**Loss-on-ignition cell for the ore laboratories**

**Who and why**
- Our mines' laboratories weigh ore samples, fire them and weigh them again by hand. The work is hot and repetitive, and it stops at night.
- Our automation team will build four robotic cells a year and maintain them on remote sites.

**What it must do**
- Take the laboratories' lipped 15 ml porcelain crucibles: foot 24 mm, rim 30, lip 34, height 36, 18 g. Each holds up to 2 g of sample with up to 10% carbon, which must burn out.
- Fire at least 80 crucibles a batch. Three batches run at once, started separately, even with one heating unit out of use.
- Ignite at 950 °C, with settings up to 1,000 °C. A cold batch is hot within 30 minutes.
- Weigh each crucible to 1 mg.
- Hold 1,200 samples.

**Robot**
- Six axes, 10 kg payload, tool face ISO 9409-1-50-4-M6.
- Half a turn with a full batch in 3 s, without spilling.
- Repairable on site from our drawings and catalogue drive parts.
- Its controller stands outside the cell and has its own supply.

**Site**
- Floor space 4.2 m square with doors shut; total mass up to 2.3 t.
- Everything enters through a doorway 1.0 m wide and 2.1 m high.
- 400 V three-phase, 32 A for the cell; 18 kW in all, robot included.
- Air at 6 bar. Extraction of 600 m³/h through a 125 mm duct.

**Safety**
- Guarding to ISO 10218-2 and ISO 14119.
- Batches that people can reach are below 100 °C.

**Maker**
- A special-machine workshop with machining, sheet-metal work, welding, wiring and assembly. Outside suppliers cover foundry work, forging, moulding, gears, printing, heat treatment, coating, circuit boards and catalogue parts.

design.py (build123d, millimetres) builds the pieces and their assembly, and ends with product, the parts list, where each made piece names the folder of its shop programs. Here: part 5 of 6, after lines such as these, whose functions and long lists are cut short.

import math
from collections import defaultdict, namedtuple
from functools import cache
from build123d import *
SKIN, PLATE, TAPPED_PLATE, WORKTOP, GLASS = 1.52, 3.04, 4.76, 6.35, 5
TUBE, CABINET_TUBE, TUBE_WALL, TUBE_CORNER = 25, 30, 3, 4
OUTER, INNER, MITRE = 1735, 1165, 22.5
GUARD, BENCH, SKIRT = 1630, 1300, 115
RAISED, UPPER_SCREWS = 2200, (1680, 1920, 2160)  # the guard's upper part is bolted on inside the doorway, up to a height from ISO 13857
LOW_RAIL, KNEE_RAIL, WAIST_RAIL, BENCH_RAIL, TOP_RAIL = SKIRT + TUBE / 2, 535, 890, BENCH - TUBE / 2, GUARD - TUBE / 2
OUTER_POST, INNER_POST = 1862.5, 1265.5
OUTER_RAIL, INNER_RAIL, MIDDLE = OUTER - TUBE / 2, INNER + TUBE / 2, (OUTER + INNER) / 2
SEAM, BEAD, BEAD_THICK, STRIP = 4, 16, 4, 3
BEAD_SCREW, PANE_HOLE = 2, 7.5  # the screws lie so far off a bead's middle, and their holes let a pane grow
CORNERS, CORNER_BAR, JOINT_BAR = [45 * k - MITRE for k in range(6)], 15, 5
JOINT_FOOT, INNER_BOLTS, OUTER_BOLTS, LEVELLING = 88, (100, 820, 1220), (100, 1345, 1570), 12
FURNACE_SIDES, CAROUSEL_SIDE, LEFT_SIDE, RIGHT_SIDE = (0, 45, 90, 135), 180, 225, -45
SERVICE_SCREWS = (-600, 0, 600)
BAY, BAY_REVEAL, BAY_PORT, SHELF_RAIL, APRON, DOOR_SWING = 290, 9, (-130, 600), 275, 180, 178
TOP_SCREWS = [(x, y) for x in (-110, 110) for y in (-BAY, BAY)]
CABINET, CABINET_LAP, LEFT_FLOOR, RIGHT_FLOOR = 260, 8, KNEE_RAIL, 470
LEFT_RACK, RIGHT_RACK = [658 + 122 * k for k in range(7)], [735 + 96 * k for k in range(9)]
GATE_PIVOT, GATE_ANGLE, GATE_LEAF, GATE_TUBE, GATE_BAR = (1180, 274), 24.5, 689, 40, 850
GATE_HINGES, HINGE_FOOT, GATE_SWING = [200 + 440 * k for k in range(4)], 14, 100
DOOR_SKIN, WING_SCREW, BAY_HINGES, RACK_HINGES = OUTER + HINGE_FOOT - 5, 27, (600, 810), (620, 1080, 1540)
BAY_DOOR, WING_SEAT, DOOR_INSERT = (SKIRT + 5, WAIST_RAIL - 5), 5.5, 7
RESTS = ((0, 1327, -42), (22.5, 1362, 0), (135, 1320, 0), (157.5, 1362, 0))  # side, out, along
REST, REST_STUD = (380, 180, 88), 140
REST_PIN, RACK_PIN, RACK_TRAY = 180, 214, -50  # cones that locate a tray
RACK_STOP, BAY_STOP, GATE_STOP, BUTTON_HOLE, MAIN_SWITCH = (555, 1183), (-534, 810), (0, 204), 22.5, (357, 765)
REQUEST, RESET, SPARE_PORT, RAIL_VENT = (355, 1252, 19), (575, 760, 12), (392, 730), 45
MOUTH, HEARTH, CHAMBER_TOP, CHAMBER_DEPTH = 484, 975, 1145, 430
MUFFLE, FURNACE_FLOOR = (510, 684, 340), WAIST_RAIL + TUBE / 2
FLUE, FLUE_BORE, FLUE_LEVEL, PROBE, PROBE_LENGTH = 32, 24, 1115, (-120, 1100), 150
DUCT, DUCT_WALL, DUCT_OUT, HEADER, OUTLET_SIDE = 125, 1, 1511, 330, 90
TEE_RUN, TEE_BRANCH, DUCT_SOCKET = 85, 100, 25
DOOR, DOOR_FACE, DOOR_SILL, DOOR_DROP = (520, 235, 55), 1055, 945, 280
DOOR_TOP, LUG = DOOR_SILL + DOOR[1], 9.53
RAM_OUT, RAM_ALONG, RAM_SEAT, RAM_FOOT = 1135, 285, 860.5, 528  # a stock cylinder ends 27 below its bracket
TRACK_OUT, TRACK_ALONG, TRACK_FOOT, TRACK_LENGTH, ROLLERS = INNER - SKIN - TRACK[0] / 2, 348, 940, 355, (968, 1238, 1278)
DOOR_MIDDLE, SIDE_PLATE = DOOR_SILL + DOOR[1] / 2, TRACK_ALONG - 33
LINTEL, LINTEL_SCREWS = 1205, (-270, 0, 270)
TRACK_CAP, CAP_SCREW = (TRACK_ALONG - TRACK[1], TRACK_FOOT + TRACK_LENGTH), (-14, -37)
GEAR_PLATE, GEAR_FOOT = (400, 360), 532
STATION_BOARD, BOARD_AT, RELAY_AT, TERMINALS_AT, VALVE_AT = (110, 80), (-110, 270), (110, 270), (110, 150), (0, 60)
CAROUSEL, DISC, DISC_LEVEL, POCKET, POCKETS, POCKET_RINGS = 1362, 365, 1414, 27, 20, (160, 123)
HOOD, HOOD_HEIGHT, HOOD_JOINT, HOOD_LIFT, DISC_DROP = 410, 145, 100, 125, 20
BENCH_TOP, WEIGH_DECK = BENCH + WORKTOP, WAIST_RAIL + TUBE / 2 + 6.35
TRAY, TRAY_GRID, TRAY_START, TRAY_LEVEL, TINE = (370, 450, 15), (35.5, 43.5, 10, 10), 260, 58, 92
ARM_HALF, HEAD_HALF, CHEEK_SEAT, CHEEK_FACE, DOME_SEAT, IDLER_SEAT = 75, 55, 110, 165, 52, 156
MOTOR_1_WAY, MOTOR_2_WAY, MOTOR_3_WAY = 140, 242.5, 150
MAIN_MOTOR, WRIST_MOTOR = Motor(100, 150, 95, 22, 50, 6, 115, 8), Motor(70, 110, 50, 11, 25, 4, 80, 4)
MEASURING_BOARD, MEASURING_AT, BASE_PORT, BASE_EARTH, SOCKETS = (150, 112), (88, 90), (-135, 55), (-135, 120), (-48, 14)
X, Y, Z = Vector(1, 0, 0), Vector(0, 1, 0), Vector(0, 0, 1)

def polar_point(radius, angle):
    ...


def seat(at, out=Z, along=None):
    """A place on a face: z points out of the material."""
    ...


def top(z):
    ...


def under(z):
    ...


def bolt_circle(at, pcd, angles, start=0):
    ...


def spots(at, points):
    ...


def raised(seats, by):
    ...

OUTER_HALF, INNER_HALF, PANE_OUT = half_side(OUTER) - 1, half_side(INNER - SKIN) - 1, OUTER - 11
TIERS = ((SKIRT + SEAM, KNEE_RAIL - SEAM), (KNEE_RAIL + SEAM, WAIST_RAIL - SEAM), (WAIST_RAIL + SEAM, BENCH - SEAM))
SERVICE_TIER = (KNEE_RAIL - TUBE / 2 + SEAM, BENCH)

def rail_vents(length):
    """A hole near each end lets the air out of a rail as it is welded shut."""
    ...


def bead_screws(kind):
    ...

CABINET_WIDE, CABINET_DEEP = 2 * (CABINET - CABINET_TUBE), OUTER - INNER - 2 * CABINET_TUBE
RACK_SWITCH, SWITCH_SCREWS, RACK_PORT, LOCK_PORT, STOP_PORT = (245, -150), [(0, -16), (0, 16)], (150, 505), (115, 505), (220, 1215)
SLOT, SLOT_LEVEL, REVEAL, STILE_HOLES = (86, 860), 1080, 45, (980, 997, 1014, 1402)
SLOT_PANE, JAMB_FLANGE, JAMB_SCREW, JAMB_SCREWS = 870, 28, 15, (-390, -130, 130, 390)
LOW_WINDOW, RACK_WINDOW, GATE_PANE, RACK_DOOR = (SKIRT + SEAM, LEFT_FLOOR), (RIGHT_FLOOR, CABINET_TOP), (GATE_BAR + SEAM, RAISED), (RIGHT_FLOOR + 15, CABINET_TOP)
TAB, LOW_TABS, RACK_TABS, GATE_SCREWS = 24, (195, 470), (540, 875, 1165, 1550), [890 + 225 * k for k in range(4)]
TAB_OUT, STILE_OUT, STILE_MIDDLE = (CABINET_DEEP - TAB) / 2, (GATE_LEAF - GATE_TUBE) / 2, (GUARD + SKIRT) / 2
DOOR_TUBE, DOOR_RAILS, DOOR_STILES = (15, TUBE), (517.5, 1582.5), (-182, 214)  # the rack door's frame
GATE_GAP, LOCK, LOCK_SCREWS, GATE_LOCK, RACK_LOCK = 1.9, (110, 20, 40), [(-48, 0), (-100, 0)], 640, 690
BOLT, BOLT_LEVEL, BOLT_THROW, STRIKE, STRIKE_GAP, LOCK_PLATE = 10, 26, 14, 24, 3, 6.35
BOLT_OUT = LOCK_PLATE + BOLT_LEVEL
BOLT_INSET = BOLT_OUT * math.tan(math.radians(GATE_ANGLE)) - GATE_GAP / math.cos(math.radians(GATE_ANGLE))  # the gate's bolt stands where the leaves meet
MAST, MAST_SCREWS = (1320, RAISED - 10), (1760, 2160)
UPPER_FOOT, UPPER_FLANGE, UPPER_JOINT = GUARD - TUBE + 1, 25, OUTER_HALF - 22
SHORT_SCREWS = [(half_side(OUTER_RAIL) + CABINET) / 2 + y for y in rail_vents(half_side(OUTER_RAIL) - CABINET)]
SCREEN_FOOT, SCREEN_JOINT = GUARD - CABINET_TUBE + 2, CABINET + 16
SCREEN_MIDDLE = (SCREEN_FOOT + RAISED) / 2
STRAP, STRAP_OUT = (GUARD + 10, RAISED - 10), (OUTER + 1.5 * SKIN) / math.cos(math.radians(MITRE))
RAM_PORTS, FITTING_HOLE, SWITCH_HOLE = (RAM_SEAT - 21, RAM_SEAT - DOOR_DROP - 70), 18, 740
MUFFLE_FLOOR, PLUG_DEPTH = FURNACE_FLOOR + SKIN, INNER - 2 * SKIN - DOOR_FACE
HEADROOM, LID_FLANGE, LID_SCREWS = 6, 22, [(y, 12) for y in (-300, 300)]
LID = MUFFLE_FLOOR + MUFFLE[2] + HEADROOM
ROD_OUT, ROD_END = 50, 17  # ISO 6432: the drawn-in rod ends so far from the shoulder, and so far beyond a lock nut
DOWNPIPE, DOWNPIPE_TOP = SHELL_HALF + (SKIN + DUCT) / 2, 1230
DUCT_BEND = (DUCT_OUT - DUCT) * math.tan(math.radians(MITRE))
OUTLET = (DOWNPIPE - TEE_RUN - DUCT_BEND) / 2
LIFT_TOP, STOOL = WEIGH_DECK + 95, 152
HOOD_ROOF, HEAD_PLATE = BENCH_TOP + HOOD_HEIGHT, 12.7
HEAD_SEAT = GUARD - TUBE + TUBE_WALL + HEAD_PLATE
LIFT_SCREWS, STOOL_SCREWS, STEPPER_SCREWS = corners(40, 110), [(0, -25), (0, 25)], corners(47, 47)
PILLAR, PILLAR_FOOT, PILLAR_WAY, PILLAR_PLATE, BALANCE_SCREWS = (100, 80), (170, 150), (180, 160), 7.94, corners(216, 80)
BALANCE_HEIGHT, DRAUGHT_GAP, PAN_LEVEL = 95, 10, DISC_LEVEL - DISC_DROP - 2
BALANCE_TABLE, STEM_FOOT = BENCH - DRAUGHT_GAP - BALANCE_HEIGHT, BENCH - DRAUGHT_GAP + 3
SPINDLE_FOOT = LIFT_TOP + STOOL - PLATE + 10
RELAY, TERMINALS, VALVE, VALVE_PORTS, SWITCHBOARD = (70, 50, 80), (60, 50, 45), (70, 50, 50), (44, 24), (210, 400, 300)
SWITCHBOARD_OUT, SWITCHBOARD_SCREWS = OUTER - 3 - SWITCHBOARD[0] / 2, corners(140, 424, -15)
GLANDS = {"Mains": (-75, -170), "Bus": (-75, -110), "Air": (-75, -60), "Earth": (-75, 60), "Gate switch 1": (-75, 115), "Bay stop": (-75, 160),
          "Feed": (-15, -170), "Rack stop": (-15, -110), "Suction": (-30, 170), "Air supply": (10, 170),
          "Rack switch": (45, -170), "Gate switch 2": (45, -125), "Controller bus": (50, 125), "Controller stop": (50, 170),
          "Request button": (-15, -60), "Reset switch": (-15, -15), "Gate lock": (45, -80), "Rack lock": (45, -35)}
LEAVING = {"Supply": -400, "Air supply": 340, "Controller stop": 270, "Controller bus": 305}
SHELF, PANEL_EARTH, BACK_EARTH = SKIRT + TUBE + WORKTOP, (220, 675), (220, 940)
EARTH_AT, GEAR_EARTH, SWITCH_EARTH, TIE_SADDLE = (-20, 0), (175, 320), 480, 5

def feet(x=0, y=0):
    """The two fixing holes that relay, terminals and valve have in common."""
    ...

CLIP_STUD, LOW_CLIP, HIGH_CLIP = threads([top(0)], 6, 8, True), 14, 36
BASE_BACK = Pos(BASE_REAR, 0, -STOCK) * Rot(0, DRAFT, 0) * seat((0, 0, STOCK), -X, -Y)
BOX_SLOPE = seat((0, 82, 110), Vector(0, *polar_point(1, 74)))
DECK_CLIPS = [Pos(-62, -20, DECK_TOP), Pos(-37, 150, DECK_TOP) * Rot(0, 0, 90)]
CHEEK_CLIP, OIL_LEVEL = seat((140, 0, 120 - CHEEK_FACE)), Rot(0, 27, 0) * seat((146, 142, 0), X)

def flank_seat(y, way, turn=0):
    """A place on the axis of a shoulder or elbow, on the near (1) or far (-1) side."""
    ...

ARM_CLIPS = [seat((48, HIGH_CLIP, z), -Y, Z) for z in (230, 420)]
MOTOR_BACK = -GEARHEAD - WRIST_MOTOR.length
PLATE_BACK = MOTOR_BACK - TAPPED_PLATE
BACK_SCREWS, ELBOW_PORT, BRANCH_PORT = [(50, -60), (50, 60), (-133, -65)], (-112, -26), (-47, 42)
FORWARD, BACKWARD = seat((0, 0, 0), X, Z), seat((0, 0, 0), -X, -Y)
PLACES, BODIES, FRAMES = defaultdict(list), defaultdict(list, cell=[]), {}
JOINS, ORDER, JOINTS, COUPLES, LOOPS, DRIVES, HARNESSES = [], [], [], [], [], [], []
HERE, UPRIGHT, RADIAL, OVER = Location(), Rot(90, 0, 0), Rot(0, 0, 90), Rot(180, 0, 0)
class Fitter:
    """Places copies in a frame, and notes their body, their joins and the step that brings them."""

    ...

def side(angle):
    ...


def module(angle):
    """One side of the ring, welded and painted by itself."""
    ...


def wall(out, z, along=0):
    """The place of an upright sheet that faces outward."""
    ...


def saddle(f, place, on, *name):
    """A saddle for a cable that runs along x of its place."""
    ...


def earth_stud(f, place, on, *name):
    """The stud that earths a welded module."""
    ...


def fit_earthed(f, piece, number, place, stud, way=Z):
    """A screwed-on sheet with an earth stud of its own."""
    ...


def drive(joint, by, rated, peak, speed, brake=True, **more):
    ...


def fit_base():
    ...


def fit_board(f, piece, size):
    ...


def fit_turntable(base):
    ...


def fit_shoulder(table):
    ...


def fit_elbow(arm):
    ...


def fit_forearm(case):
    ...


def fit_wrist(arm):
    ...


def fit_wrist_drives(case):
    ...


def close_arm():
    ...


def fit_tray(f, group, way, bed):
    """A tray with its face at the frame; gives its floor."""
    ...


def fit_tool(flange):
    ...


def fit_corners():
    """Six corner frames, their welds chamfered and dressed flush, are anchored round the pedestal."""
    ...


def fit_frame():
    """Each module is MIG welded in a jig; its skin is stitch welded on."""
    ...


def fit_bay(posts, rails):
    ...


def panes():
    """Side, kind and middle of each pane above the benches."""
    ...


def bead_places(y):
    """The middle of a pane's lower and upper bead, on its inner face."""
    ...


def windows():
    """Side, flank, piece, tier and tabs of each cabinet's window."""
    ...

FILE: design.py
def fit_skin(posts, rails):
    shelf = module(0).put("Switchboard shelf", Pos(MIDDLE, 0, SKIRT + TUBE), X, 600, weld=[rails[0, where, LOW_RAIL] for where in ("in", "out")])
    earth_stud(module(0), Pos(MIDDLE, 0, SHELF) * Pos(*EARTH_AT), shelf, "Switchboard shelf", 1)
    earth_stud(module(RIGHT_SIDE), seat((OUTER - TUBE, SWITCH_EARTH, WAIST_RAIL), -X), rails[RIGHT_SIDE, "out", WAIST_RAIL], "Frame", RIGHT_SIDE)
    for line, y in LEAVING.items():
        saddle(module(0), seat((OUTER - TUBE, y, LOW_RAIL), -X, Z), rails[0, "out", LOW_RAIL], line)
    for angle in (*FURNACE_SIDES, CAROUSEL_SIDE):
        f, rail = module(angle), lambda where, *levels: [rails[angle, where, z] for z in levels]
        if angle:
            saddle(f, Pos(OUTER_RAIL, 0, SKIRT + TUBE) * RADIAL, rail("out", LOW_RAIL), "Low rail", angle)
        if angle in FURNACE_SIDES:
            f.put("Front lining", wall(INNER + TUBE - 20, KNEE_RAIL + TUBE / 2), -X, glue=f"Gear plate-{FURNACE_SIDES.index(angle) + 1}")
        f.put("Furnace plinth" if angle in FURNACE_SIDES else "Inner lower panel", wall(INNER - SKIN, TIERS[0][0]), -X, weld=rail("in", LOW_RAIL, KNEE_RAIL))
        front = f.put("Furnace front" if angle in FURNACE_SIDES else "Inner upper panel", wall(INNER - SKIN, TIERS[1][0]), -X, weld=rail("in", KNEE_RAIL, BENCH_RAIL))
        if angle in FURNACE_SIDES:
            f.put({0: "Switchboard panel", OUTLET_SIDE: "Outlet panel"}.get(angle, "Plinth panel"), wall(OUTER, TIERS[0][0]), X, weld=rail("out", LOW_RAIL, KNEE_RAIL))
            f.put("Heat shield", Pos(MIDDLE, 0, WAIST_RAIL - TUBE / 2 - SKIN), [-20 * Z, 600 * X], weld=rails[angle, "across", WAIST_RAIL])
            shell = f.put("Furnace shell", Pos(INNER + MUFFLE[0] / 2, 0, FURNACE_FLOOR) * RADIAL, X, 600, weld=rails[angle, "across", WAIST_RAIL])
            f.put("Downpipe", Pos(DUCT_OUT, DOWNPIPE), travel=900, weld=shell)
            f.put("Furnace lid", Pos(INNER + MUFFLE[0], 0, LID), X, 600, weld=shell)
            f.bring([f.copy("Cylinder bracket", Pos(RAM_OUT, j * RAM_ALONG, RAM_SEAT), weld=front) for j in (-1, 1)], -X)
            f.bring([f.copy("Door track", Pos(TRACK_OUT, j * TRACK_ALONG, TRACK_FOOT) * Rot(0, 0, 90 + 90 * j), weld=front) for j in (-1, 1)], -X)
    for angle, j, hand in ((LEFT_SIDE, -1, "Left"), (RIGHT_SIDE, 1, "Right")):
        f, rail = module(angle), lambda where, *levels: [rails[angle, where, z] for z in levels]
        facing = lambda out, z: seat((out + (j < 0) * SKIN, 0, z), X * j, Y * j)
        f.put("Short lower panel", facing(OUTER, TIERS[0][0]), X, weld=rail("out", LOW_RAIL, KNEE_RAIL))
        f.put(f"{hand} middle panel", wall(OUTER, TIERS[1][0]), X, weld=rail("out", KNEE_RAIL, WAIST_RAIL))
        f.put(f"{hand} upper panel", wall(OUTER, TIERS[2][0]), X, weld=rail("out", WAIST_RAIL, BENCH_RAIL))
        f.put("Short inner panel", facing(INNER - SKIN, TIERS[0][0]), -X, weld=rail("in", LOW_RAIL, BENCH_RAIL))
    f, legs, bars = module(LEFT_SIDE), posts[LEFT_SIDE], rails[LEFT_SIDE]
    f.put("Cabinet floor", Pos(MIDDLE, 0, SKIRT + CABINET_TUBE), X, 600, weld=[bars[-1, 0, 0], bars[1, 0, 0]])
    f.put("Slot cabinet plinth", wall(OUTER, TIERS[0][0]), X, weld=[legs[1, -1], legs[1, 1]])
    f.put("Cabinet rail", Pos(INNER + CABINET_TUBE / 2, 0, 240), -X, weld=[legs[-1, -1], legs[-1, 1]])
    f.put("Slot cabinet plinth", wall(INNER - SKIN, TIERS[0][0]), -X, weld=[legs[-1, -1], legs[-1, 1]])
    face = f.put("Slot panel", wall(OUTER, LEFT_FLOOR + SEAM), X, weld=[legs[1, -1], legs[1, 1]])
    for piece, way, span in zip(("Slot jamb", "Slot sill"), (Y, Z), SLOT):
        f.bring([f.copy(piece, Pos(OUTER - REVEAL / 2, 0, SLOT_LEVEL) * seat(way * k * span / 2, way * k), weld=face) for k in (-1, 1)], -X)
    f.put("Cabinet flank", seat((MIDDLE, CABINET, LEFT_FLOOR + SEAM), Y, -X), Y, weld=[legs[-1, 1], legs[1, 1]])
    for k, y in enumerate((120, -100)):
        saddle(f, seat((OUTER - CABINET_TUBE, y, GUARD - CABINET_TUBE / 2), -X), bars[1, 0, 2], "Gate stop", k)
    f.put("Slot cabinet roof", Pos(MIDDLE, 0, GUARD), weld=[bars[-1, 0, 2], bars[1, 0, 2]])
    f, legs, bars = module(RIGHT_SIDE), posts[RIGHT_SIDE], rails[RIGHT_SIDE]
    f.put("Cabinet side rail", Pos(MIDDLE, CABINET_TUBE / 2 - CABINET, 995) * RADIAL, -Y, weld=[legs[-1, -1], legs[1, -1]])
    f.put("Threshold plate", Pos(MIDDLE, 0, RIGHT_FLOOR + CABINET_TUBE / 2 + SKIN), X, 200, weld="Cabinet floor-2")
    f.put("Rack plinth", wall(OUTER, TIERS[0][0]), X, weld=[legs[1, -1], legs[1, 1]])
    f.put("Rack side plinth", seat((MIDDLE, -CABINET, TIERS[0][0]), -Y), -Y, weld=[legs[-1, -1], legs[1, -1]])
    f.put("Cabinet roof", Pos(MIDDLE, 0, GUARD), weld=[bars[-1, 0, 2], bars[1, 0, 2]])
    tops = [(a, "Bench top", j) for a in FURNACE_SIDES for j in (-1, 1)] + [(CAROUSEL_SIDE, "Bay side top", j) for j in (-1, 1)] + [(LEFT_SIDE, "Corner top", -1), (RIGHT_SIDE, "Corner top", 1)]
    plates = {}
    for angle, piece, j in tops:
        plates[angle + j * MITRE / 2] = angle, module(angle).put(piece, seat((MIDDLE, 0, BENCH + (j < 0) * WORKTOP), Z * j), [10 * Z, -15 * X, 400 * Z], weld=[rails[angle, where, BENCH_RAIL] for where in ("in", "out")])
    for bearing, out, along in RESTS:
        for j in (-1, 1):
            angle, sheet = plates[bearing + j * MITRE / 2]
            module(angle).put("Weld stud", Rot(0, 0, bearing - angle) * Pos(out, along + j * REST_STUD, BENCH_TOP), weld=sheet)
    for angle, kind, y in panes():
        f = module(angle).at(Pos(-BEAD_THICK / 2, 0))
        f.bring([f.copy(f"{kind} bead", place, weld=rails[angle, "out", z]) for z, place in zip((BENCH_RAIL, TOP_RAIL), bead_places(y))], X)
    for angle, j, _, _, levels in windows():
        for i in (-1, 1):
            module(angle).several("Window tab", [seat((MIDDLE + i * TAB_OUT, j * (CABINET - LOCK_PLATE), z), Y * j) for z in levels], weld=posts[angle][i, j])


def fit_panes():
    for angle, kind, y in panes():
        f = side(angle)
        f.put(f"{kind} pane", wall(PANE_OUT, BENCH + 1, y), X)
        f.bring([f.copy(f"{kind} strip", place * Pos(GLASS + STRIP / 2, 0)) for place in bead_places(y)], X)
        f.several("Pane screw", [place * wall(GLASS + STRIP, BEAD_SCREW, along) for place in bead_places(y) for along in bead_screws(kind)])
    for angle, j, piece, (sill, _), levels in windows():
        f = side(angle).at(Pos(MIDDLE, j * CABINET))
        f.put(piece, seat((0, 0, sill), Y * j, X * -j), [3 * j * Y, 600 * X])
        f.several("Pane screw", [seat((i * TAB_OUT, j * GLASS, z), Y * j) for i in (-1, 1) for z in levels])
    f = side(LEFT_SIDE).at(Pos(OUTER - REVEAL, 0, SLOT_LEVEL))
    jambs = [[seat((0, k * (SLOT[0] / 2 + JAMB_SCREW), z), -X) for z in JAMB_SCREWS] for k in (-1, 1)]
    for number, seats in enumerate(jambs, 1):
        f.several("Rivet nut", seats, then=[-600 * X], crimp=f"Slot jamb-{number}")
    f.put("Slot pane", wall(-GLASS, -SLOT_PANE / 2), -X, 600)
    f.several("Pane screw", raised(sum(jambs, []), GLASS), then=[-600 * X])


def bolt_ring():
    """The modules, each 0.65 m deep and under 1.5 m long, are bolted to the corner frames on site."""
    for angle in (*FURNACE_SIDES, CAROUSEL_SIDE, LEFT_SIDE, RIGHT_SIDE):
        side(angle).bring([f"@module {angle}"], X, 800)
    for angle in CORNERS:
        f = side(angle)
        f.several("Joint screw", [seat((OUTER_POST, -TUBE / 2, z), -Y) for z in OUTER_BOLTS])
        for z in INNER_BOLTS:
            f.several("Joint screw", [seat((INNER_POST, -TUBE / 2, z), -Y)], then=[120 * X, (60 - z) * Z, 700 * X])
    for number, (angle, out, along) in enumerate(RESTS, 1):
        f = side(angle).at(Pos(out, along, BENCH_TOP) * RADIAL)
        bench = f.aside(f"rest {number}")
        rest = bench.put("Tray rest")
        bench.put("Saddle", Pos(0, 0, SKIN) * RADIAL, weld=rest)
        bench.several("Tray cone", spots(top(REST[2]), [(-REST_PIN, 0), (REST_PIN, 0)]), weld=rest)
        f.bring([f"@rest {number}"])
        f.several("Stud nut", spots(top(SKIN), [(-REST_STUD, 0), (REST_STUD, 0)]))

def fit_header():
    """The ducts come in through the service openings, and are pushed together from the first furnace on."""
    for angle in FURNACE_SIDES:
        f = side(angle).at(Pos(DUCT_OUT, 0, HEADER))
        lay = lambda piece, place, middle, on, way=Y: f.put(piece, place, [30 * way, -140 * X, (40 - middle) * Y, 370 * Z, -70 * Y, 700 * X], clamp=on)
        along = lambda y: seat((0, y, 0), Y)
        if angle == FURNACE_SIDES[0]:
            last = []
        elif angle == OUTLET_SIDE:
            branch = Pos(0, OUTLET) * Rot(0, 90, 0)
            last = lay("Duct tee", branch, OUTLET, lay("Half duct", along(-DUCT_BEND), -400, last))
            f.wrap("Duct clip", branch, clamp=[last, f.put("Outlet duct", branch, X, 200)])
            last = lay("Half duct", along(OUTLET + TEE_RUN), 0, last)
        else:
            last = lay("Long duct", along(-DUCT_BEND), 0, last)
        tee = lay("Duct tee", Pos(0, DOWNPIPE), DOWNPIPE, last)
        f.wrap("Duct clip", Pos(0, DOWNPIPE), clamp=[tee, f"Downpipe-{FURNACE_SIDES.index(angle) + 1}"])
        if angle == FURNACE_SIDES[0]:
            lay("Duct cap", seat((0, DOWNPIPE - TEE_RUN, 0), -Y), DOWNPIPE, tee, -Y)
        if angle == FURNACE_SIDES[-1]:
            lay("Duct cap", along(DOWNPIPE + TEE_RUN), DOWNPIPE, tee)
        else:
            onward = [30 * Y, Vector(polar_point(560, 135)), 370 * Z, Vector(polar_point(700, 45))]
            last = f.put("Duct bend", Pos(-DUCT, DUCT_BEND), onward, clamp=lay("Short duct", along(DOWNPIPE + TEE_RUN), DOWNPIPE, tee))


def fit_controls(angle, units):
    """The gear plate of one station; notes its frame and what is on it."""
    f = side(angle).at(wall(INNER + TUBE + TAPPED_PLATE, GEAR_FOOT))
    names = [fit_board(f.at(Pos(*BOARD_AT)), "Station board", STATION_BOARD)]
    for piece, at in units:
        names.append(f.put(piece, Pos(*at)))
        f.screws(4, 8, spots(top(4), feet(*at)))
    FRAMES["station", angle] = (f, *names)


def fit_door(number, angle):
    f, body = side(angle), f"door {number}"
    rams = []
    for j in (-1, 1):
        ram = f.at(Pos(RAM_OUT, j * RAM_ALONG))
        rams.append(ram.bring([ram.copy("Door cylinder", Pos(0, 0, RAM_SEAT - PLATE)), ram.copy("Door piston rod", Pos(0, 0, RAM_SEAT - PLATE + DOOR_DROP + ROD_OUT - ROD_END), body)], -Z, 345))
        ram.put("Nose nut", Pos(0, 0, RAM_SEAT), travel=345)
        ram.put("Rod nut", Pos(0, 0, DOOR_TOP - LUG - 5), body=body)
        f.several("Hose grommet", [wall(INNER, SWITCH_HOLE, j * RAM_ALONG)], 600, press=f"Furnace front-{number}")
        for z in RAM_PORTS:
            f.several("Air fitting", [wall(RAM_OUT + 15, z, j * RAM_ALONG)], 100, [(SWITCH_HOLE - z) * Z, 600 * X])
    door = f.aside(body).at(body=body)
    pan_ = door.put("Door pan", wall(DOOR_FACE, DOOR_MIDDLE))
    for j in (-1, 1):
        lugs = [door.put("Door lug", seat((RAM_OUT, j * RAM_ALONG, DOOR_TOP - LUG * (j > 0)), Z * j), Y * j, weld=pan_),
                door.put("Sill lug", seat((DOOR_FACE, j * DOOR[0] / 2, ROLLERS[0] - TAPPED_PLATE * (j > 0)), Z * j), Y * j, weld=pan_)]
        door.put("Roller plate", seat((TRACK_OUT, j * SIDE_PLATE + 6.35 * (j > 0), DOOR_TOP), -Y), Y * j, weld=lugs)
    for j in (-1, 1):
        door.several("Track roller", [seat((TRACK_OUT, j * (SIDE_PLATE + 6.35), z), Y * j) for z in ROLLERS])
        door.several("Roller nut", [seat((TRACK_OUT, j * SIDE_PLATE, z), Y * -j) for z in ROLLERS])
    lining = wall(DOOR_FACE + SKIN, DOOR_MIDDLE)
    door.put("Door seal", lining, X, glue=door.put("Door plug", lining, X, 120, glue=pan_))
    f.bring([f"@{body}"], Z, 400)
    f.at(body=body).several("Rod nut", [Pos(RAM_OUT, j * RAM_ALONG, DOOR_TOP) for j in (-1, 1)])
    f.put("Lintel", Pos(INNER - SKIN, 0, LINTEL), Z)
    f.several("Panel screw", [seat((INNER - 2 * SKIN, y, LINTEL), -X) for y in LINTEL_SCREWS], 60, [900 * Z])
    for j, hand in ((1, "Left"), (-1, "Right")):
        cap = f.at(Pos(INNER - SKIN, j * TRACK_CAP[0], TRACK_CAP[1]))
        cap.put(f"{hand} track cap")
        cap.several("Panel screw", [seat((-SKIN, j * CAP_SCREW[0], CAP_SCREW[1]), -X)])
    f.at(Pos(RAM_OUT, RAM_ALONG, RAM_SEAT)).joint(body, body, -Z, "slide", range=[0, DOOR_DROP])
    drive(body, rams[1], 500, 590, 150, brake=False)


def fit_furnace(number, angle):
    f = side(angle)
    fit_controls(angle, (("Heater relay", RELAY_AT), ("Terminal block", TERMINALS_AT), ("Air valve", VALVE_AT)))
    fit_door(number, angle)
    coils = [f.copy("Heating element", Pos(INNER + 46, j * (MOUTH / 2 + 10), (HEARTH + CHAMBER_TOP) / 2)) for j in (-1, 1)]
    muffle, *_ = f.bring([f.copy("Muffle", Pos(INNER, 0, MUFFLE_FLOOR), rests=f"Furnace shell-{number}"), f.copy("Mouth collar", wall(DOOR_FACE + SKIN, DOOR_MIDDLE)), *coils], X, 650)
    through_downpipe = [50 * Y, 150 * Z, 130 * Y, -150 * Z, 400 * X]
    f.put("Flue pipe", seat((DUCT_OUT, MUFFLE[1] / 2, FLUE_LEVEL), Y), through_downpipe, glue=muffle)
    rear = f.at(wall(INNER + MUFFLE[0], 0))
    fit_earthed(rear, "Furnace back", number, Pos(0, FURNACE_FLOOR), Pos(*BACK_EARTH, SKIN))
    rear.several("Panel screw", [Pos(y, LID + z, SKIN) for y, z in LID_SCREWS])
    rear.put("Thermocouple", Pos(*PROBE), travel=PROBE_LENGTH + 30)


def fit_carousel():
    f = side(CAROUSEL_SIDE).at(Pos(CAROUSEL, 0))
    side(CAROUSEL_SIDE).several("Wall grommet", [seat((MIDDLE + BAY_PORT[0], TUBE / 2 + SKIN - BAY, BAY_PORT[1]), Y)], press="Bay wall-1")
    side(CAROUSEL_SIDE).several("Hose grommet", [wall(OUTER + SKIN, SPARE_PORT[1], BAY + BAY_REVEAL + SPARE_PORT[0])], press="Bay port panel-1")
    fit_controls(CAROUSEL_SIDE, (("Air valve", RELAY_AT), ("Air valve", VALVE_AT)))
    lift, turning = f.at(Pos(0, 0, LIFT_TOP), "lift"), f.at(body="carousel")
    past_head = [150 * Y, 900 * Z]
    ram = f.bring([f.copy("Lift cylinder", Pos(0, 0, WEIGH_DECK)), lift.copy("Lift yoke")], past_head)
    f.screws(6, 16, spots(top(WEIGH_DECK + 10), LIFT_SCREWS))
    lift.put("Motor stool", way=past_head)
    lift.screws(6, 12, spots(top(PLATE), STOOL_SCREWS), *past_head)
    face = lift.at(Pos(0, 0, STOOL - PLATE))
    motor = face.bring([face.copy("Stepper"), face.copy("Stepper shaft", body="carousel")], [-31 * Z, *past_head])
    lift.screws(5, 12, spots(top(STOOL), STEPPER_SCREWS))
    turning.put("Carousel shaft", Pos(0, 0, SPINDLE_FOOT))
    turning.several("Set screw", [seat((10.5, 0, SPINDLE_FOOT + 10), X)], then=past_head)
    weigher = f.at(Pos(0, POCKET_RINGS[0]))
    stand = weigher.aside("balance stand")
    pillar = stand.put("Balance pillar", Pos(0, 0, BALANCE_TABLE / 2) * UPRIGHT, weld=stand.put("Pillar foot"))
    stand.put("Balance table", Pos(0, 0, BALANCE_TABLE - PILLAR_PLATE), weld=pillar)
    weigher.bring(["@balance stand"], Z, 1700)
    balance = weigher.put("Balance", Pos(0, 0, BALANCE_TABLE), travel=500)
    weigher.screws(5, 12, spots(top(BALANCE_TABLE + 5), BALANCE_SCREWS))
    weigher.put("Draught ring", Pos(0, 0, BENCH - DRAUGHT_GAP), glue=balance)
    lid = side(CAROUSEL_SIDE).at(Pos(MIDDLE, 0, BENCH))
    for x, y in TOP_SCREWS:
        lid.put("Rivet nut", Pos(x, y), crimp=f"Top bearer-{1 + (y > 0)}")
    lid.put("Carousel top", way=[130 * Z, -15 * X, 340 * Y, 600 * Z])
    lid.several("Cover screw", spots(top(WORKTOP), TOP_SCREWS))
    f.put("Carousel bush", Pos(0, 0, BENCH_TOP), travel=150)
    f.screws(4, 12, bolt_circle(top(BENCH_TOP + 6), 44, 3), 120 * Z, *past_head)
    weigher.put("Balance pan", Pos(0, 0, PAN_LEVEL - PLATE), glue=weigher.put("Balance stem", Pos(0, 0, STEM_FOOT)))
    turning.put("Carousel hub", Pos(0, 0, DISC_LEVEL))
    turning.several("Set screw", [seat((-13.98, 0, DISC_LEVEL - 17), -X)])
    turning.put("Carousel disc", Pos(0, 0, DISC_LEVEL))
    turning.screws(5, 16, bolt_circle(top(DISC_LEVEL + 6.35), 56, 3))
    f.put("Hood wall", Pos(0, 0, BENCH_TOP), travel=130, glue="Carousel top-1")
    hood = f.aside("hood").at(body="hood")
    roof = hood.put("Hood roof", Pos(0, 0, HOOD_ROOF), glue=hood.put("Hood rim", Pos(0, 0, BENCH_TOP)))
    hood.put("Hood insert", Pos(0, 0, HOOD_ROOF), -Z, glue=roof)
    f.bring(["@hood"], [60 * Z, -700 * X])
    bench = f.aside("hood cylinder")
    head = bench.bring([f.copy("Hood cylinder", seat((0, 0, HEAD_SEAT), -Z, Y)), f.copy("Hood piston rod", under(HEAD_SEAT - HOOD_LIFT - ROD_OUT + ROD_END), "hood")])
    bench.put("Rod nut", Pos(0, 0, HOOD_ROOF + 8), -Z, body="hood")
    f.bring(["@hood cylinder"], Z, 220)
    f.at(Pos(0, 0, WEIGH_DECK + 50)).joint("carousel lift", "lift", -Z, "slide", range=[0, DISC_DROP])
    face.joint("carousel", "carousel")
    f.at(Pos(0, 0, HEAD_SEAT)).joint("hood", "hood", Z, "slide", range=[0, HOOD_LIFT])
    drive("carousel lift", ram, 250, 295, 20, brake=False)
    drive("carousel", motor, 4, 6, 60, brake=False)
    drive("hood", head, 210, 245, 100, brake=False)


def hang(f, kinds, levels, post, body, foot, wing):
    """Hinges on the z axis of a frame; foot and wing are the ways in which their halves point."""
    pairs = []
    for kind, z in zip(kinds, levels):
        pin = f.copy(f"{kind} hinge pin", Pos(0, 0, z) * Rot(0, 0, foot), weld=post)
        pairs.append(f.bring([pin, f.copy(f"{kind} hinge eye", Pos(0, 0, z) * Rot(0, 0, wing), body)], -Vector(polar_point(1, foot))))
    return pairs


def lock_pad(f, name, place, on):
    """A guard lock's place has x along the bolt, and z away from the tube that carries it."""
    f.several("Lock pad", [place * Pos(0, 0, -BOLT_OUT)], weld=on)
    FRAMES[name] = Fitter(f.frame * place, f.body)


def fit_lock(name, way):
    f, bolt = FRAMES[name], f"{name} bolt"
    unit = f.bring([f.copy("Guard lock"), f.copy("Lock bolt", FORWARD, bolt)], [-20 * X, 10 * Z, way])
    f.screws(5, 45, spots(top(LOCK[2] - BOLT_LEVEL), LOCK_SCREWS), way)
    f.at(Pos(-10, 0)).joint(name, bolt, -X, "slide", range=[0, BOLT_THROW])
    drive(name, unit, 5, 10, 140, brake=False)


def fit_gate_leaf(angle, j, post, body):
    """The right leaf carries the lock, the left one its strike. Gives the leaf's frame and its stiles."""
    pivot, turn = module(angle).at(Pos(GATE_PIVOT[0], j * GATE_PIVOT[1])), j * (135 - GATE_ANGLE)
    eyes = [eye for _, eye in hang(pivot, ("Switch", "Gate", "Gate", "Gate"), GATE_HINGES, post, body, -90 * j, turn + 90 * j)]
    place = Rot(0, 0, turn) * Pos(GATE_LEAF / 2 - 5, j * (HINGE_FOOT + TUBE / 2))
    leaf = pivot.aside(body).at(place, body)
    stile = lambda i: Pos(i * STILE_OUT, 0, STILE_MIDDLE) * Rot(0, 0, 90 + 90 * j) * UPRIGHT
    first = leaf.put("Hinge stile", stile(-1), weld=eyes)
    bars = leaf.bring([leaf.copy("Gate rail", Pos(0, 0, z) * RADIAL, weld=first) for z in (SKIRT + GATE_TUBE / 2, GATE_BAR, GUARD - GATE_TUBE / 2)], X)
    second = leaf.put("Gate stile", stile(1), X, weld=bars)
    leaf.put("Gate panel", seat((0, j * TUBE / 2, SKIRT + 25), Y * j, X * -j), Y * j, weld=[first, second])
    leaf.put("Gate magnet", seat((GATE_LEAF / 2, j * TUBE / 2, GATE_BAR - 150), Z * j), Y * j, weld=second)
    bolt = Pos(GATE_LEAF / 2 - BOLT_INSET, j * (TUBE / 2 + BOLT_OUT), GATE_LOCK)
    if j > 0:
        leaf.put("Strike", bolt * Pos(0, 0, STRIKE_GAP) * RADIAL, Y, weld=second)
    else:
        lock_pad(leaf, "gate lock", bolt * seat((0, 0, 0), -Y, Z), second)
        for k, x in enumerate((-200, 200)):
            saddle(leaf, seat((x, 0, SKIRT), -Z), bars[0], "Gate lock", k)
        saddle(leaf, seat((bolt.position.X, -TUBE / 2, 300), -Y, Z), second, "Gate lock", 2)
    pivot.at(place).bring([f"@{body}"], Z, 1600)
    pivot.at(Pos(0, 0, GATE_BAR)).joint(body, body, Z * -j, range=[0, GATE_SWING], after={"gate lock": BOLT_THROW})  # the two magnets hold it for the bolt
    return Fitter(leaf.frame, body).at(seat((0, j * TUBE / 2, 0), Y * j, X * -j)), (second, first)[::j]


def glaze_gate(f, stiles):
    columns = [[Pos(i * STILE_OUT, z) for z in GATE_SCREWS] for i in (-1, 1)]
    for seats, stile in zip(columns, stiles):
        f.several("Rivet nut", seats, crimp=stile)
    f.put("Gate pane", Pos(0, GATE_PANE[0]), [3 * Z, 1400 * Y])
    f.several("Pane screw", raised(columns[0][:2] + columns[1][:2], GLASS), 15, [1400 * Y])
    for i, seats in zip((-1, 1), columns):
        f.put("Gate mast", Pos(i * STILE_OUT, MAST[0], GLASS), [5 * Z, 900 * Y])
        f.screws(5, 25, raised(seats[2:], GLASS + LUG), 1000 * Y)
        f.several("Pane screw", [Pos(i * STILE_OUT, z) * OVER for z in MAST_SCREWS])


def fit_rack_door(posts):
    """A steel skin on a tube frame. Its lock stands inside, on the post that it shuts on."""
    f, body = module(RIGHT_SIDE), "rack door"
    bolt = Pos(DOOR_SKIN - SKIN - DOOR_TUBE[0] - STRIKE / 2, BOLT_OUT - CABINET_WIDE / 2, RACK_LOCK)
    lock_pad(f, "rack lock", bolt * seat((0, 0, 0), Y, Z), posts[1, -1])
    pivot, out = f.at(Pos(OUTER + HINGE_FOOT, CABINET - CABINET_TUBE / 2)), DOOR_SKIN - SKIN - DOOR_TUBE[0] / 2
    eyes = [eye for _, eye in hang(pivot, ["Gate"] * 3, RACK_HINGES, posts[1, 1], body, 180, -90)]
    door = f.aside(body).at(body=body)
    skin = door.put("Rack door", wall(DOOR_SKIN - SKIN, RACK_DOOR[0]), weld=eyes)
    stiles = door.bring([door.copy("Door stile", Pos(out, y, sum(DOOR_RAILS) / 2) * UPRIGHT, weld=skin) for y in DOOR_STILES], -X)
    door.bring([door.copy("Door rail", Pos(out, sum(DOOR_STILES) / 2, z), weld=[skin, *stiles]) for z in DOOR_RAILS], -X)
    door.put("Strike", bolt * Pos(0, 0, STRIKE_GAP) * Rot(0, 0, -90), -X, weld=stiles[0])
    f.bring([f"@{body}"], [-7 * Y, 100 * X])
    pivot.at(Pos(0, 0, RACK_HINGES[0])).joint(body, body, range=[0, DOOR_SWING], after={"rack lock": BOLT_THROW})


def fit_upper_guard(rails):
    """Screens over the cabinets come first, then the panels on the top rails, and last the straps that join them."""
    for angle, j, hand in ((LEFT_SIDE, -1, "Left"), (RIGHT_SIDE, 1, "Right")):
        f, places = side(angle), [seat((INNER, y, GUARD - CABINET_TUBE / 2), -X) for y in rail_vents(CABINET_WIDE)]
        f.several("Rivet nut", places, crimp=rails[angle][-1, 0, 2])
        screen = f.put(f"{hand} screen", Pos(INNER, 0, SCREEN_MIDDLE) * UPRIGHT, [-3 * X, 700 * Z])
        f.several("Cover screw", raised(places, SKIN))
        f.several("Rivet nut", [wall(OUTER, z, j * SCREEN_JOINT) for z in UPPER_SCREWS], crimp=screen)
    for angle, j in (*[(a, 0) for a in (*FURNACE_SIDES, CAROUSEL_SIDE)], (LEFT_SIDE, -1), (RIGHT_SIDE, 1)):
        f = side(angle)
        places = [wall(OUTER, TOP_RAIL, y) for y in ([j * y for y in SHORT_SCREWS] if j else SERVICE_SCREWS)]
        f.several("Rivet nut", places, crimp=rails[angle, "out", TOP_RAIL])
        if j:
            sheet = f.put("Short upper panel", seat((OUTER + (j < 0) * SKIN, 0, UPPER_FOOT), X * j, Y * j), X)
            places += [wall(OUTER, z, j * SCREEN_JOINT) for z in UPPER_SCREWS]
        else:
            sheet = f.put("Upper panel", Pos(OUTER, 0, UPPER_FOOT), X)
        f.several("Cover screw", raised(places, SKIN))
        f.several("Rivet nut", [wall(OUTER + SKIN, z, i * UPPER_JOINT) for i in ((j,) if j else (-1, 1)) for z in UPPER_SCREWS], crimp=sheet)
    for corner in CORNERS:
        side(corner).put("Corner strap", Pos(STRAP_OUT, 0, sum(STRAP) / 2) * UPRIGHT, X)
        for way in (-1, 1):
            side(corner + way * MITRE).several("Cover screw", [wall(OUTER + 2 * SKIN, z, -way * UPPER_JOINT) for z in UPPER_SCREWS])


def fit_cell():
    fit_corners()
    posts, rails = fit_frame()
    bay_post = fit_bay(posts, rails)
    fit_skin(posts, rails)
    leaves = [fit_gate_leaf(LEFT_SIDE, 1, posts[LEFT_SIDE][-1, 1], "left gate"), fit_gate_leaf(RIGHT_SIDE, -1, posts[RIGHT_SIDE][-1, -1], "right gate")]
    fit_rack_door(posts[RIGHT_SIDE])
    pivot = module(CAROUSEL_SIDE).at(Pos(OUTER + HINGE_FOOT, BAY))
    hinge, _ = hang(pivot, ["Door"] * 2, BAY_HINGES, bay_post, "bay door", 180, -90)
    pivot.at(Pos(0, 0, BAY_HINGES[0])).joint("bay door", "bay door", range=[0, DOOR_SWING], holds_by=hinge)
    bolt_ring()
    fit_header()
    for number, angle in enumerate(FURNACE_SIDES, 1):
        fit_furnace(number, angle)
    shelf = side(0).at(Pos(SWITCHBOARD_OUT, 0, SHELF))
    shelf.put("Switchboard", way=[-60 * X, 408 * Z, 500 * X])
    shelf.screws(6, 10, spots(top(4), SWITCHBOARD_SCREWS), 420 * Z, 500 * X)
    side(RIGHT_SIDE).put("Main switch", wall(OUTER + SKIN, *MAIN_SWITCH[::-1]), X, 120, clamp="Right middle panel-1")
    for name, angle, place, sheet in (("Rack stop", RIGHT_SIDE, wall(OUTER + SKIN, *RACK_STOP[::-1]), "Right upper panel-1"),
                                      ("Bay stop", LEFT_SIDE, wall(OUTER + SKIN, *BAY_STOP[::-1]), "Left middle panel-1"),
                                      ("Gate stop", LEFT_SIDE, Pos(MIDDLE, 0, GUARD + SKIN) * Pos(*GATE_STOP), "Slot cabinet roof-1")):
        FRAMES[name] = side(angle).at(place), side(angle).at(place).put("Stop button", clamp=sheet)
    for piece, (y, z, _), sheet in (("Request button", REQUEST, "Right upper panel-1"), ("Reset switch", RESET, "Right middle panel-1")):
        f = side(RIGHT_SIDE).at(wall(OUTER + SKIN, z, y))
        FRAMES[piece] = f, f.put(piece, clamp=sheet)
    side(LEFT_SIDE).several("Hose grommet", [seat((MIDDLE + STOP_PORT[0], -CABINET, STOP_PORT[1]), Y)], 80, [-700 * X], press="Cabinet back-1")
    rack = side(RIGHT_SIDE).at(Pos(MIDDLE, 0))
    switch = FRAMES["rack switch"] = rack.at(Pos(*RACK_SWITCH, RIGHT_FLOOR + CABINET_TUBE / 2 + SKIN))
    switch.put("Door switch", way=[30 * Z, -700 * X])
    switch.several("Panel screw", spots(top(6), SWITCH_SCREWS))
    rack.several("Hose grommet", [seat((x, CABINET, z), -Y) for x, z in (RACK_PORT, LOCK_PORT)], press="Cabinet back-2")
    fit_carousel()
    for number, angle in enumerate(FURNACE_SIDES, 1):
        f = side(angle)
        for z in (KNEE_RAIL, BENCH_RAIL):
            f.several("Rivet nut", [wall(OUTER, z, y) for y in SERVICE_SCREWS], crimp=rails[angle, "out", z])
        fit_earthed(f.at(wall(OUTER, 0)), "Service panel", number, Pos(0, SERVICE_TIER[0]), under(0) * Pos(PANEL_EARTH[0], -PANEL_EARTH[1]))
        f.several("Cover screw", [wall(OUTER + SKIN, z, y) for y in SERVICE_SCREWS for z in (KNEE_RAIL, BENCH_RAIL)])
    fit_panes()
    for leaf in leaves:
        glaze_gate(*leaf)
    fit_lock("gate lock", 200 * Z)
    fit_lock("rack lock", -700 * Y)
    top_runners = [f"Runner-{2 * len(LEFT_RACK) + k * len(RIGHT_RACK)}" for k in (1, 2)]
    fit_tray(side(RIGHT_SIDE).at(Pos(MIDDLE + RACK_TRAY, 0, RIGHT_RACK[-1] + 3 + TRAY[2])), "spare tray", [8 * Z, -480 * X, 600 * Z], top_runners)
    door = side(CAROUSEL_SIDE).at(Pos(DOOR_SKIN - GLASS, 0), "bay door")
    bench, inserts = door.aside("bay door"), [wall(0, z, BAY - WING_SCREW) for z in BAY_HINGES]
    leaf = bench.put("Bay door", wall(0, BAY_DOOR[0]))
    bench.bring([bench.copy("Door insert", place, press=leaf) for place in inserts], -X)
    door.bring(["@bay door"], -Y, 30)
    door.screws(5, 12, raised(inserts, GLASS + WING_SEAT))
    switch.put("Switch magnet", Pos(DOOR_SKIN - SKIN - MIDDLE - RACK_SWITCH[0], 0), [40 * Y, -40 * X, 40 * Z, -700 * X], body="rack door", glue="Rack door-1")
    fit_upper_guard(rails)


def copies(piece, shape):
    return [place * shape for place in PLACES[piece]]


def lay_out():
    case = fit_elbow(fit_shoulder(fit_turntable(fit_base())))
    flange = FRAMES["flange"] = fit_wrist(fit_forearm(case))
    fit_wrist_drives(case)
    close_arm()
    fit_cell()
    fit_tool(flange)


# ======================================================================== Wiring and air

BUS = ("+24V", "GND", "A", "B", "+24V_SAFE")
COLOURS = ("brown", "blue", "white", "green", "red", "grey", "pink", "yellow")
MAINS = (("L1", "brown"), ("L2", "black"), ("L3", "grey"), ("N", "blue"), ("PE", "green-yellow"))
HOSE, THIN_HOSE = {"kind": "PU hose 6x4", "d": 6}, {"kind": "PU hose 4x2.5", "d": 4}


def resolver_nets(axis):
    return "EXC", "GND", f"SIN{axis}", "REF", f"COS{axis}", "REF"


def end(f, on, by, at, out, row=None, **more):
    return {"on": on, "by": by, "at": f.point(*at), "out": f.way(out), **({"row": f.way(row)} if row else {}), **more}


def plug(board, ref):
    return {"board": board, "ref": ref, "keyed": f"by its label {ref}"}


def hold(f, at, along, **how):
    return {**how, "at": f.point(*at), "along": f.way(along)}


def tied(content, *name, aside=0):
    f, copy = FRAMES[name]
    return hold(f, (0, aside, TIE_SADDLE + content["d"] / 2), X, tie=copy)


def earthing(out, *name):
    f, stud = FRAMES[name]
    return end(f, stud, "ring M6", (0, 0, 3), out, Z)


def through(f, *points):
    return [f.point(*p) for p in points]


def cable(kind, d, nets, amps=0.1, first=1):
    return {"kind": kind, "d": d, "cores": [[net, str(first + k), str(1 + k), COLOURS[k], amps] for k, net in enumerate(nets)]}


def mains_cable(amps):
    return {"kind": "5x10 cable", "d": 18, "cores": [[net, str(k), str(k), colour, (amps, 15, 15, 15, 0)[k - 1]] for k, (net, colour) in enumerate(MAINS, 1)]}


def lead(name, start, way, finish, content, after="@hood cylinder", dressed=False):
    """One cable or hose. Its way lists free lengths, points and holds in turn."""
    holds = {f"hold {k}": step for k, step in enumerate(way) if isinstance(step, dict)}
    via = ["a", *[f"hold {k}" if isinstance(step, dict) else step for k, step in enumerate(way)], "b"]
    HARNESSES.append({"name": name, "after": after, "ends": {"a": start, "b": finish}, "holds": holds, "runs": [{"via": via, "dressed": dressed}], "cables": [{**content, "from": "a", "to": "b"}]})


def earth_lead(name, bar, way, stud):
    """The protective conductor of a module's frame, as thick as the mains' cores."""
    HARNESSES.append({"name": name, "after": "@hood cylinder", "ends": {"bar": bar, "frame": stud}, "holds": {},
                      "runs": [["bar", *way, "frame"]], "wires": [["PE", "bar.1", "frame.1", "10 mm2 green-yellow"]]})


def wire_arm():
    base, table, shoulder, arm, elbow, case = (FRAMES[k] for k in ("base", "turntable", "shoulder", "lower arm", "elbow", "gear case"))
    back, board, after = base.at(BASE_BACK), "Measuring board-1", "Branch grommet-1"
    slope = back.at(BOX_SLOPE)
    poles = {str(k + 1): slope.point(SOCKETS[0] + 5 * (k % 4) - 7.5, 5 * (k // 4) - 20, -12) for k in range(37)}
    ends = {"power": end(slope, "Power socket-1", "spring", (SOCKETS[0], 0, -12), -Z, Y, pins=poles), "main axes": plug(board, "J2"), "wrist axes": plug(board, "J3"),
            "base earth": earthing(X, "Base", 1), "elbow earth": earthing(-Y, "Back plate", 1)}
    holds = {
        "base": hold(back, (*BASE_PORT, -6), Z, by="Base grommet-1"),
        "deck": hold(table.at(DECK_CLIPS[0]), (0, 0, LOW_CLIP), X, by="Trunk clip-1"),
        "branch": hold(table.at(DECK_CLIPS[1]), (0, 0, LOW_CLIP - 4), X, by="Branch clip-1"),
        "cheek": hold(shoulder.at(flank_seat(CHEEK_FACE, -1, MOTOR_2_WAY) * CHEEK_CLIP), (0, 0, HIGH_CLIP), X, by="Arm clip-3"),
        **{f"arm {k}": hold(arm.at(place), (0, 0, HIGH_CLIP), X, by=f"Arm clip-{k}") for k, place in enumerate(ARM_CLIPS, 1)},
        "elbow": hold(case, (*ELBOW_PORT, MOTOR_BACK - 1), Z, by="Elbow grommet-1"),
        "side": hold(case, (*BRANCH_PORT, MOTOR_BACK - 1), Z, by="Branch grommet-1"),
    }
    braided = lambda *via: {"via": via, "cover": "braid"}
    runs = [
        ["power", 190, "base"],
        ["power", 180, "base earth"],
        ["elbow", 190, *through(case, (-80, 0, PLATE_BACK - 28), (-88, -45, PLATE_BACK - 20)), "elbow earth"],
        ["main axes", 255, *through(back, (0, 40, 65), (-90, 42, 60)), "base"],
        ["wrist axes", 375, *through(back, (80, 32, 85), (-90, 30, 80)), "base"],
        ["base", 580, *through(base, (-130, 90, 45), (-30, 15, 60), (0, 0, 150), (8, 0, 250), (-15, -10, 283)), "deck"],  # loose, to twist in the cable tube
        braided("deck", 395, *through(table, (-130, -60, 285), (-125, -135, 335), (-70, -143, 340), (-20, -145, 345)), "cheek"),
        ["cheek", 485, *through(shoulder, (-20, -150, -40), (0, -90, 0)), *through(arm, (8, -20, 20), (40, 0, 130)), "arm 1", 195, "arm 2"],
        braided("arm 2", 425, *through(arm, (35, 0, 540), (25, 0, 640)), *through(elbow, (-70, 15, 35)), "elbow"),
        braided("deck", 230, *through(table, (-100, 0, 262), (-70, 35, 260), (-40, 80, 260)), "branch"),
        ["elbow", 135, *through(case, (-80, 0, MOTOR_BACK - 36)), "side"],
    ]
    # Each motor's branch: where it leaves the trunk, the lengths to its two plugs, and its way.
    branches = (
        ("deck", (285, 265), through(table, (-160, -10, 268), (-205, 50, 295))),
        ("branch", (220, 205), through(table, (-25, 220, 258), (30, 250, 275))),
        ("side", (225, 240), through(elbow, (-112, -62, 82), (-85, -115, 66), (-68, -185, 42))),
        ("elbow", (135, 155), []), ("elbow", (215, 190), through(case, (-92, -8, MOTOR_BACK - 30), (-52, 22, MOTOR_BACK - 40), (-40, 62, MOTOR_BACK - 34))), ("elbow", (130, 130), []),
    )
    wires, cables = [["PE", "power.37", "base earth.1", "AWG16 green-yellow"], ["PE", "power 4.4", "elbow earth.1", "AWG22 green-yellow PTFE"]], []
    for axis, (start, lengths, points) in enumerate(branches, 1):
        (f, motor), main = FRAMES[f"motor {axis}"], axis <= 3
        for name, big, small, j in ((f"power {axis}", "M17", "Micro-Fit 2x3", 1), (f"resolver {axis}", "M12 8", "JST PH 6", -1)):
            outside = end(f, motor, big, (68, 13 * j, 28 - MAIN_MOTOR.length), Z, X, fitted_in_place=axis == 3)
            ends[name] = outside if main else end(f, motor, small, (0, 10 * j, -WRIST_MOTOR.length - 16), -X, Y, keyed="by its label")
        runs += [braided(start, lengths[0], *points, f"power {axis}"), [start, lengths[1], *points, f"resolver {axis}"]]
        size, amps = ("AWG18", 5) if main else ("AWG22", 1.5)
        leads = [(f"{phase}{axis}", f"{size} {colour}", amps) for phase, (_, colour) in zip("UVW", MAINS)]
        leads += [("PE", f"{size} green-yellow", 0), (f"BRAKE{axis}", "AWG22 red", 0.5), ("BRAKE_0V", "AWG22 blue", 0.5)]
        wires += [[net, f"power.{6 * axis - 5 + k}", f"power {axis}.{k + 1}", f"{kind} PTFE", load] for k, (net, kind, load) in enumerate(leads)]
        cables.append({**cable("6x0.08 screened robot cable", 3.2, resolver_nets(axis), 0.05, 1 + 6 * ((axis - 1) % 3)), "from": "main axes" if main else "wrist axes", "to": f"resolver {axis}"})
    HARNESSES.append({"name": "Arm", "after": after, "ends": ends, "holds": holds, "runs": runs, "wires": wires, "cables": cables})
    lead("Arm signal", end(slope, "Signal socket-1", "JST XH 4", (SOCKETS[1], 10, -12), -Z, Y), [150], plug(board, "J1"), cable("4x0.14 screened cable", 3.4, BUS[:4], 0.3), after)


def wire_furnace(number, angle):
    f, (gear, board, relay, terminals, valve) = side(angle), FRAMES["station", angle]
    rear, (phase, colour) = INNER + MUFFLE[0], MAINS[(number - 1) % 3]
    ways = (["mains", 246, *through(f, (1310, 110, 682), (1370, 110, 802)), "fork"], ["relay", 140, "fork"], ["fork", 431, f.point(rear + 14, 110, 802), "muffle"])
    HARNESSES.append({
        "name": f"Heater {number}", "after": f"Thermocouple-{number}",
        "ends": {"mains": end(gear, terminals, "ferrule", (*TERMINALS_AT, TERMINALS[2]), Z, X, pitch=8),
                 "relay": end(gear, relay, "ferrule", (*RELAY_AT, RELAY[2]), Z, X, pitch=12),
                 "muffle": end(f, f"Muffle-{number}", "ferrule", (rear + 14, 110, 975), -Z, Y, pitch=12)},
        "holds": {"fork": hold(f, (1420, 110, 802), X)},
        "runs": [{"via": via, "dressed": True, "cover": "sleeve"} for via in ways],
        "wires": [[phase, "mains.1", "relay.1", f"4 mm2 {colour} silicone", 15], ["HEAT", "relay.2", "muffle.1", "4 mm2 brown silicone", 15],
                  ["N", "mains.2", "muffle.2", "4 mm2 blue silicone", 15], ["PE", "mains.3", "muffle.3", "4 mm2 green-yellow silicone"]],
    })
    HARNESSES.append({
        "name": f"Bond {number}", "after": "@hood cylinder", "holds": {},
        "ends": {"bar": end(gear, terminals, "ferrule", (TERMINALS_AT[0] + 15, TERMINALS_AT[1] - 17, TERMINALS[2]), Z, X, pitch=8),
                 "back": earthing(-Y, "Furnace back", number), "panel": earthing(Y, "Service panel", number)},
        "runs": [["bar", 605, *through(f, (1500, 190, 700), (1670, 220, 840)), "back"], ["bar", 680, *through(f, (1480, 230, 610), (1660, 220, 590)), "panel"]],
        "wires": [["PE", f"bar.{k}", f"{sheet}.1", "4 mm2 green-yellow silicone"] for k, sheet in enumerate(("back", "panel"), 1)],
    })
    terminal = end(gear, terminals, "ferrule", (TERMINALS_AT[0] + 20, TERMINALS_AT[1] + 17, TERMINALS[2]), Z, X)
    earth_lead(f"Frame earth {number}", terminal, [185], earthing(-Y, "Frame", angle))
    way = through(f, (1400, -140, 835), (rear + 22, -120, 835), (rear + 22, -120, 960), (rear + 50, -120, 1020), (rear + 50, *PROBE))
    lead(f"Probe {number}", plug(board, "J3"), [774, *way], end(f, f"Thermocouple-{number}", "lead", (rear + 20, *PROBE), X, Y), cable("2x0.22 type K cable", 3, ("TC_P", "TC_N"), 0), dressed=True)
    coil = end(gear, relay, "ferrule", (RELAY_AT[0] - RELAY[0] / 2, RELAY_AT[1] + 12, 60), -X, Y, pitch=6)
    lead(f"Relay {number}", plug(board, "J9"), [180], coil, cable("2x0.25 cable", 3.4, ("+24V", "HEATER")))
    wire_valve(f"Valve {number}", gear, board, 2, 235, valve, VALVE_AT)
    for k, j in enumerate((-1, 1)):
        for job, z, up, length in zip(("open", "shut"), RAM_PORTS, (1, -1), (505, 385)):
            fitting = end(f, f"Air fitting-{4 * number + 2 * k - 2 - (up > 0)}", "fitting", (RAM_OUT + 35, j * RAM_ALONG, z), X)
            lead(f"Door {number} {job} {k + 1}", valve_port(gear, valve, VALVE_AT, j, up), [length, f.point(1300 + 15 * up, 190 * j, 585 + 55 * up)], fitting, HOSE)
    switches = {job: end(f, f"Door cylinder-{2 * number - (j < 0)}", "M5 3", (RAM_OUT + 19, j * RAM_ALONG, SWITCH_HOLE), X, Z) for job, j in (("open", -1), ("shut", 1))}
    HARNESSES.append({
        "name": f"Door switches {number}", "after": "@hood cylinder", "ends": {"board": plug(board, "J7"), **switches}, "holds": {},
        "runs": [["board", 320, f.point(1275, -200, 730), "open"], ["board", 500, *through(f, (1262, 0, 745), (1250, 200, 735)), "shut"]],
        "cables": [{"kind": "2x0.14 cable", "d": 2.8, "from": "board", "to": job, "cores": [[net, pin, "1", "brown", 0.01], ["GND", "2", "3", "blue", 0.01]]}
                   for job, net, pin in (("open", "END1", "1"), ("shut", "END2", "3"))],
    })


def valve_port(gear, valve, at, i, j):
    return end(gear, valve, "fitting", (at[0] + i * VALVE_PORTS[0] / 2, at[1] + j * VALVE_PORTS[1] / 2, VALVE[2] + 8), Z)

def wire_valve(name, gear, board, output, length, valve, at):
    coils = end(gear, valve, "JST XH 3", (at[0] - VALVE[0] / 2, at[1] + 15, 40), -X, Y)
    lead(name, plug(board, f"J{3 + output}"), [length], coils, cable("3x0.25 cable", 3.6, ("+24V_SAFE", f"OUT{2 * output - 1}", f"OUT{2 * output}")))


def gland(name, by="screw"):
    x, y = GLANDS[name]
    return end(side(0), "Switchboard-1", by, (SWITCHBOARD_OUT + x, y, SHELF + SWITCHBOARD[2] + 15), Z, X)


def wire_ring():
    """Mains, bus and air go from the switchboard to each station in turn."""
    last = {"Mains": gland("Mains"), "Bus": gland("Bus"), "Air": gland("Air", "fitting")}
    # Free lengths: from the switchboard, to a corner, on to a furnace, on to the carousel.
    lengths = {"Mains": (550, 410, 630), "Bus": (520, 835, 555, 565), "Air": (435, 580, 580, 580)}
    for k, angle in enumerate((*FURNACE_SIDES, CAROUSEL_SIDE)):
        (gear, board, *_, terminals, valve), bay = FRAMES["station", angle], angle == CAROUSEL_SIDE
        lines = {"Bus": (cable("5x0.5 screened cable", 5.8, BUS, 3), [plug(board, "J1"), plug(board, "J2")]),
                 "Air": (HOSE, [end(gear, valve, "fitting", (VALVE_AT[0] + j * VALVE[0] / 2, VALVE_AT[1] - 8, 25), X * j) for j in (-1, 1)])}
        if not bay:
            poles = [end(gear, terminals, "ferrule", (TERMINALS_AT[0] + j * TERMINALS[0] / 2, TERMINALS_AT[1], 25), X * j, Y, pitch=8) for j in (-1, 1)]
            lines["Mains"] = (mains_cable(15 if k else 30), poles)
        for name, (content, (inlet, outlet)) in lines.items():
            way = [lengths[name][1], tied(content, name, k), lengths[name][2 + bay]] if k else [lengths[name][0]]
            if bay:
                way += [side(angle).point(MIDDLE + BAY_PORT[0], y - BAY, BAY_PORT[1] + (6 if name == "Bus" else -6)) for y in (-15, 40)]
            lead(f"{name} {k + 1}", last[name], way, inlet, content)
            last[name] = outlet
    return last["Air"]
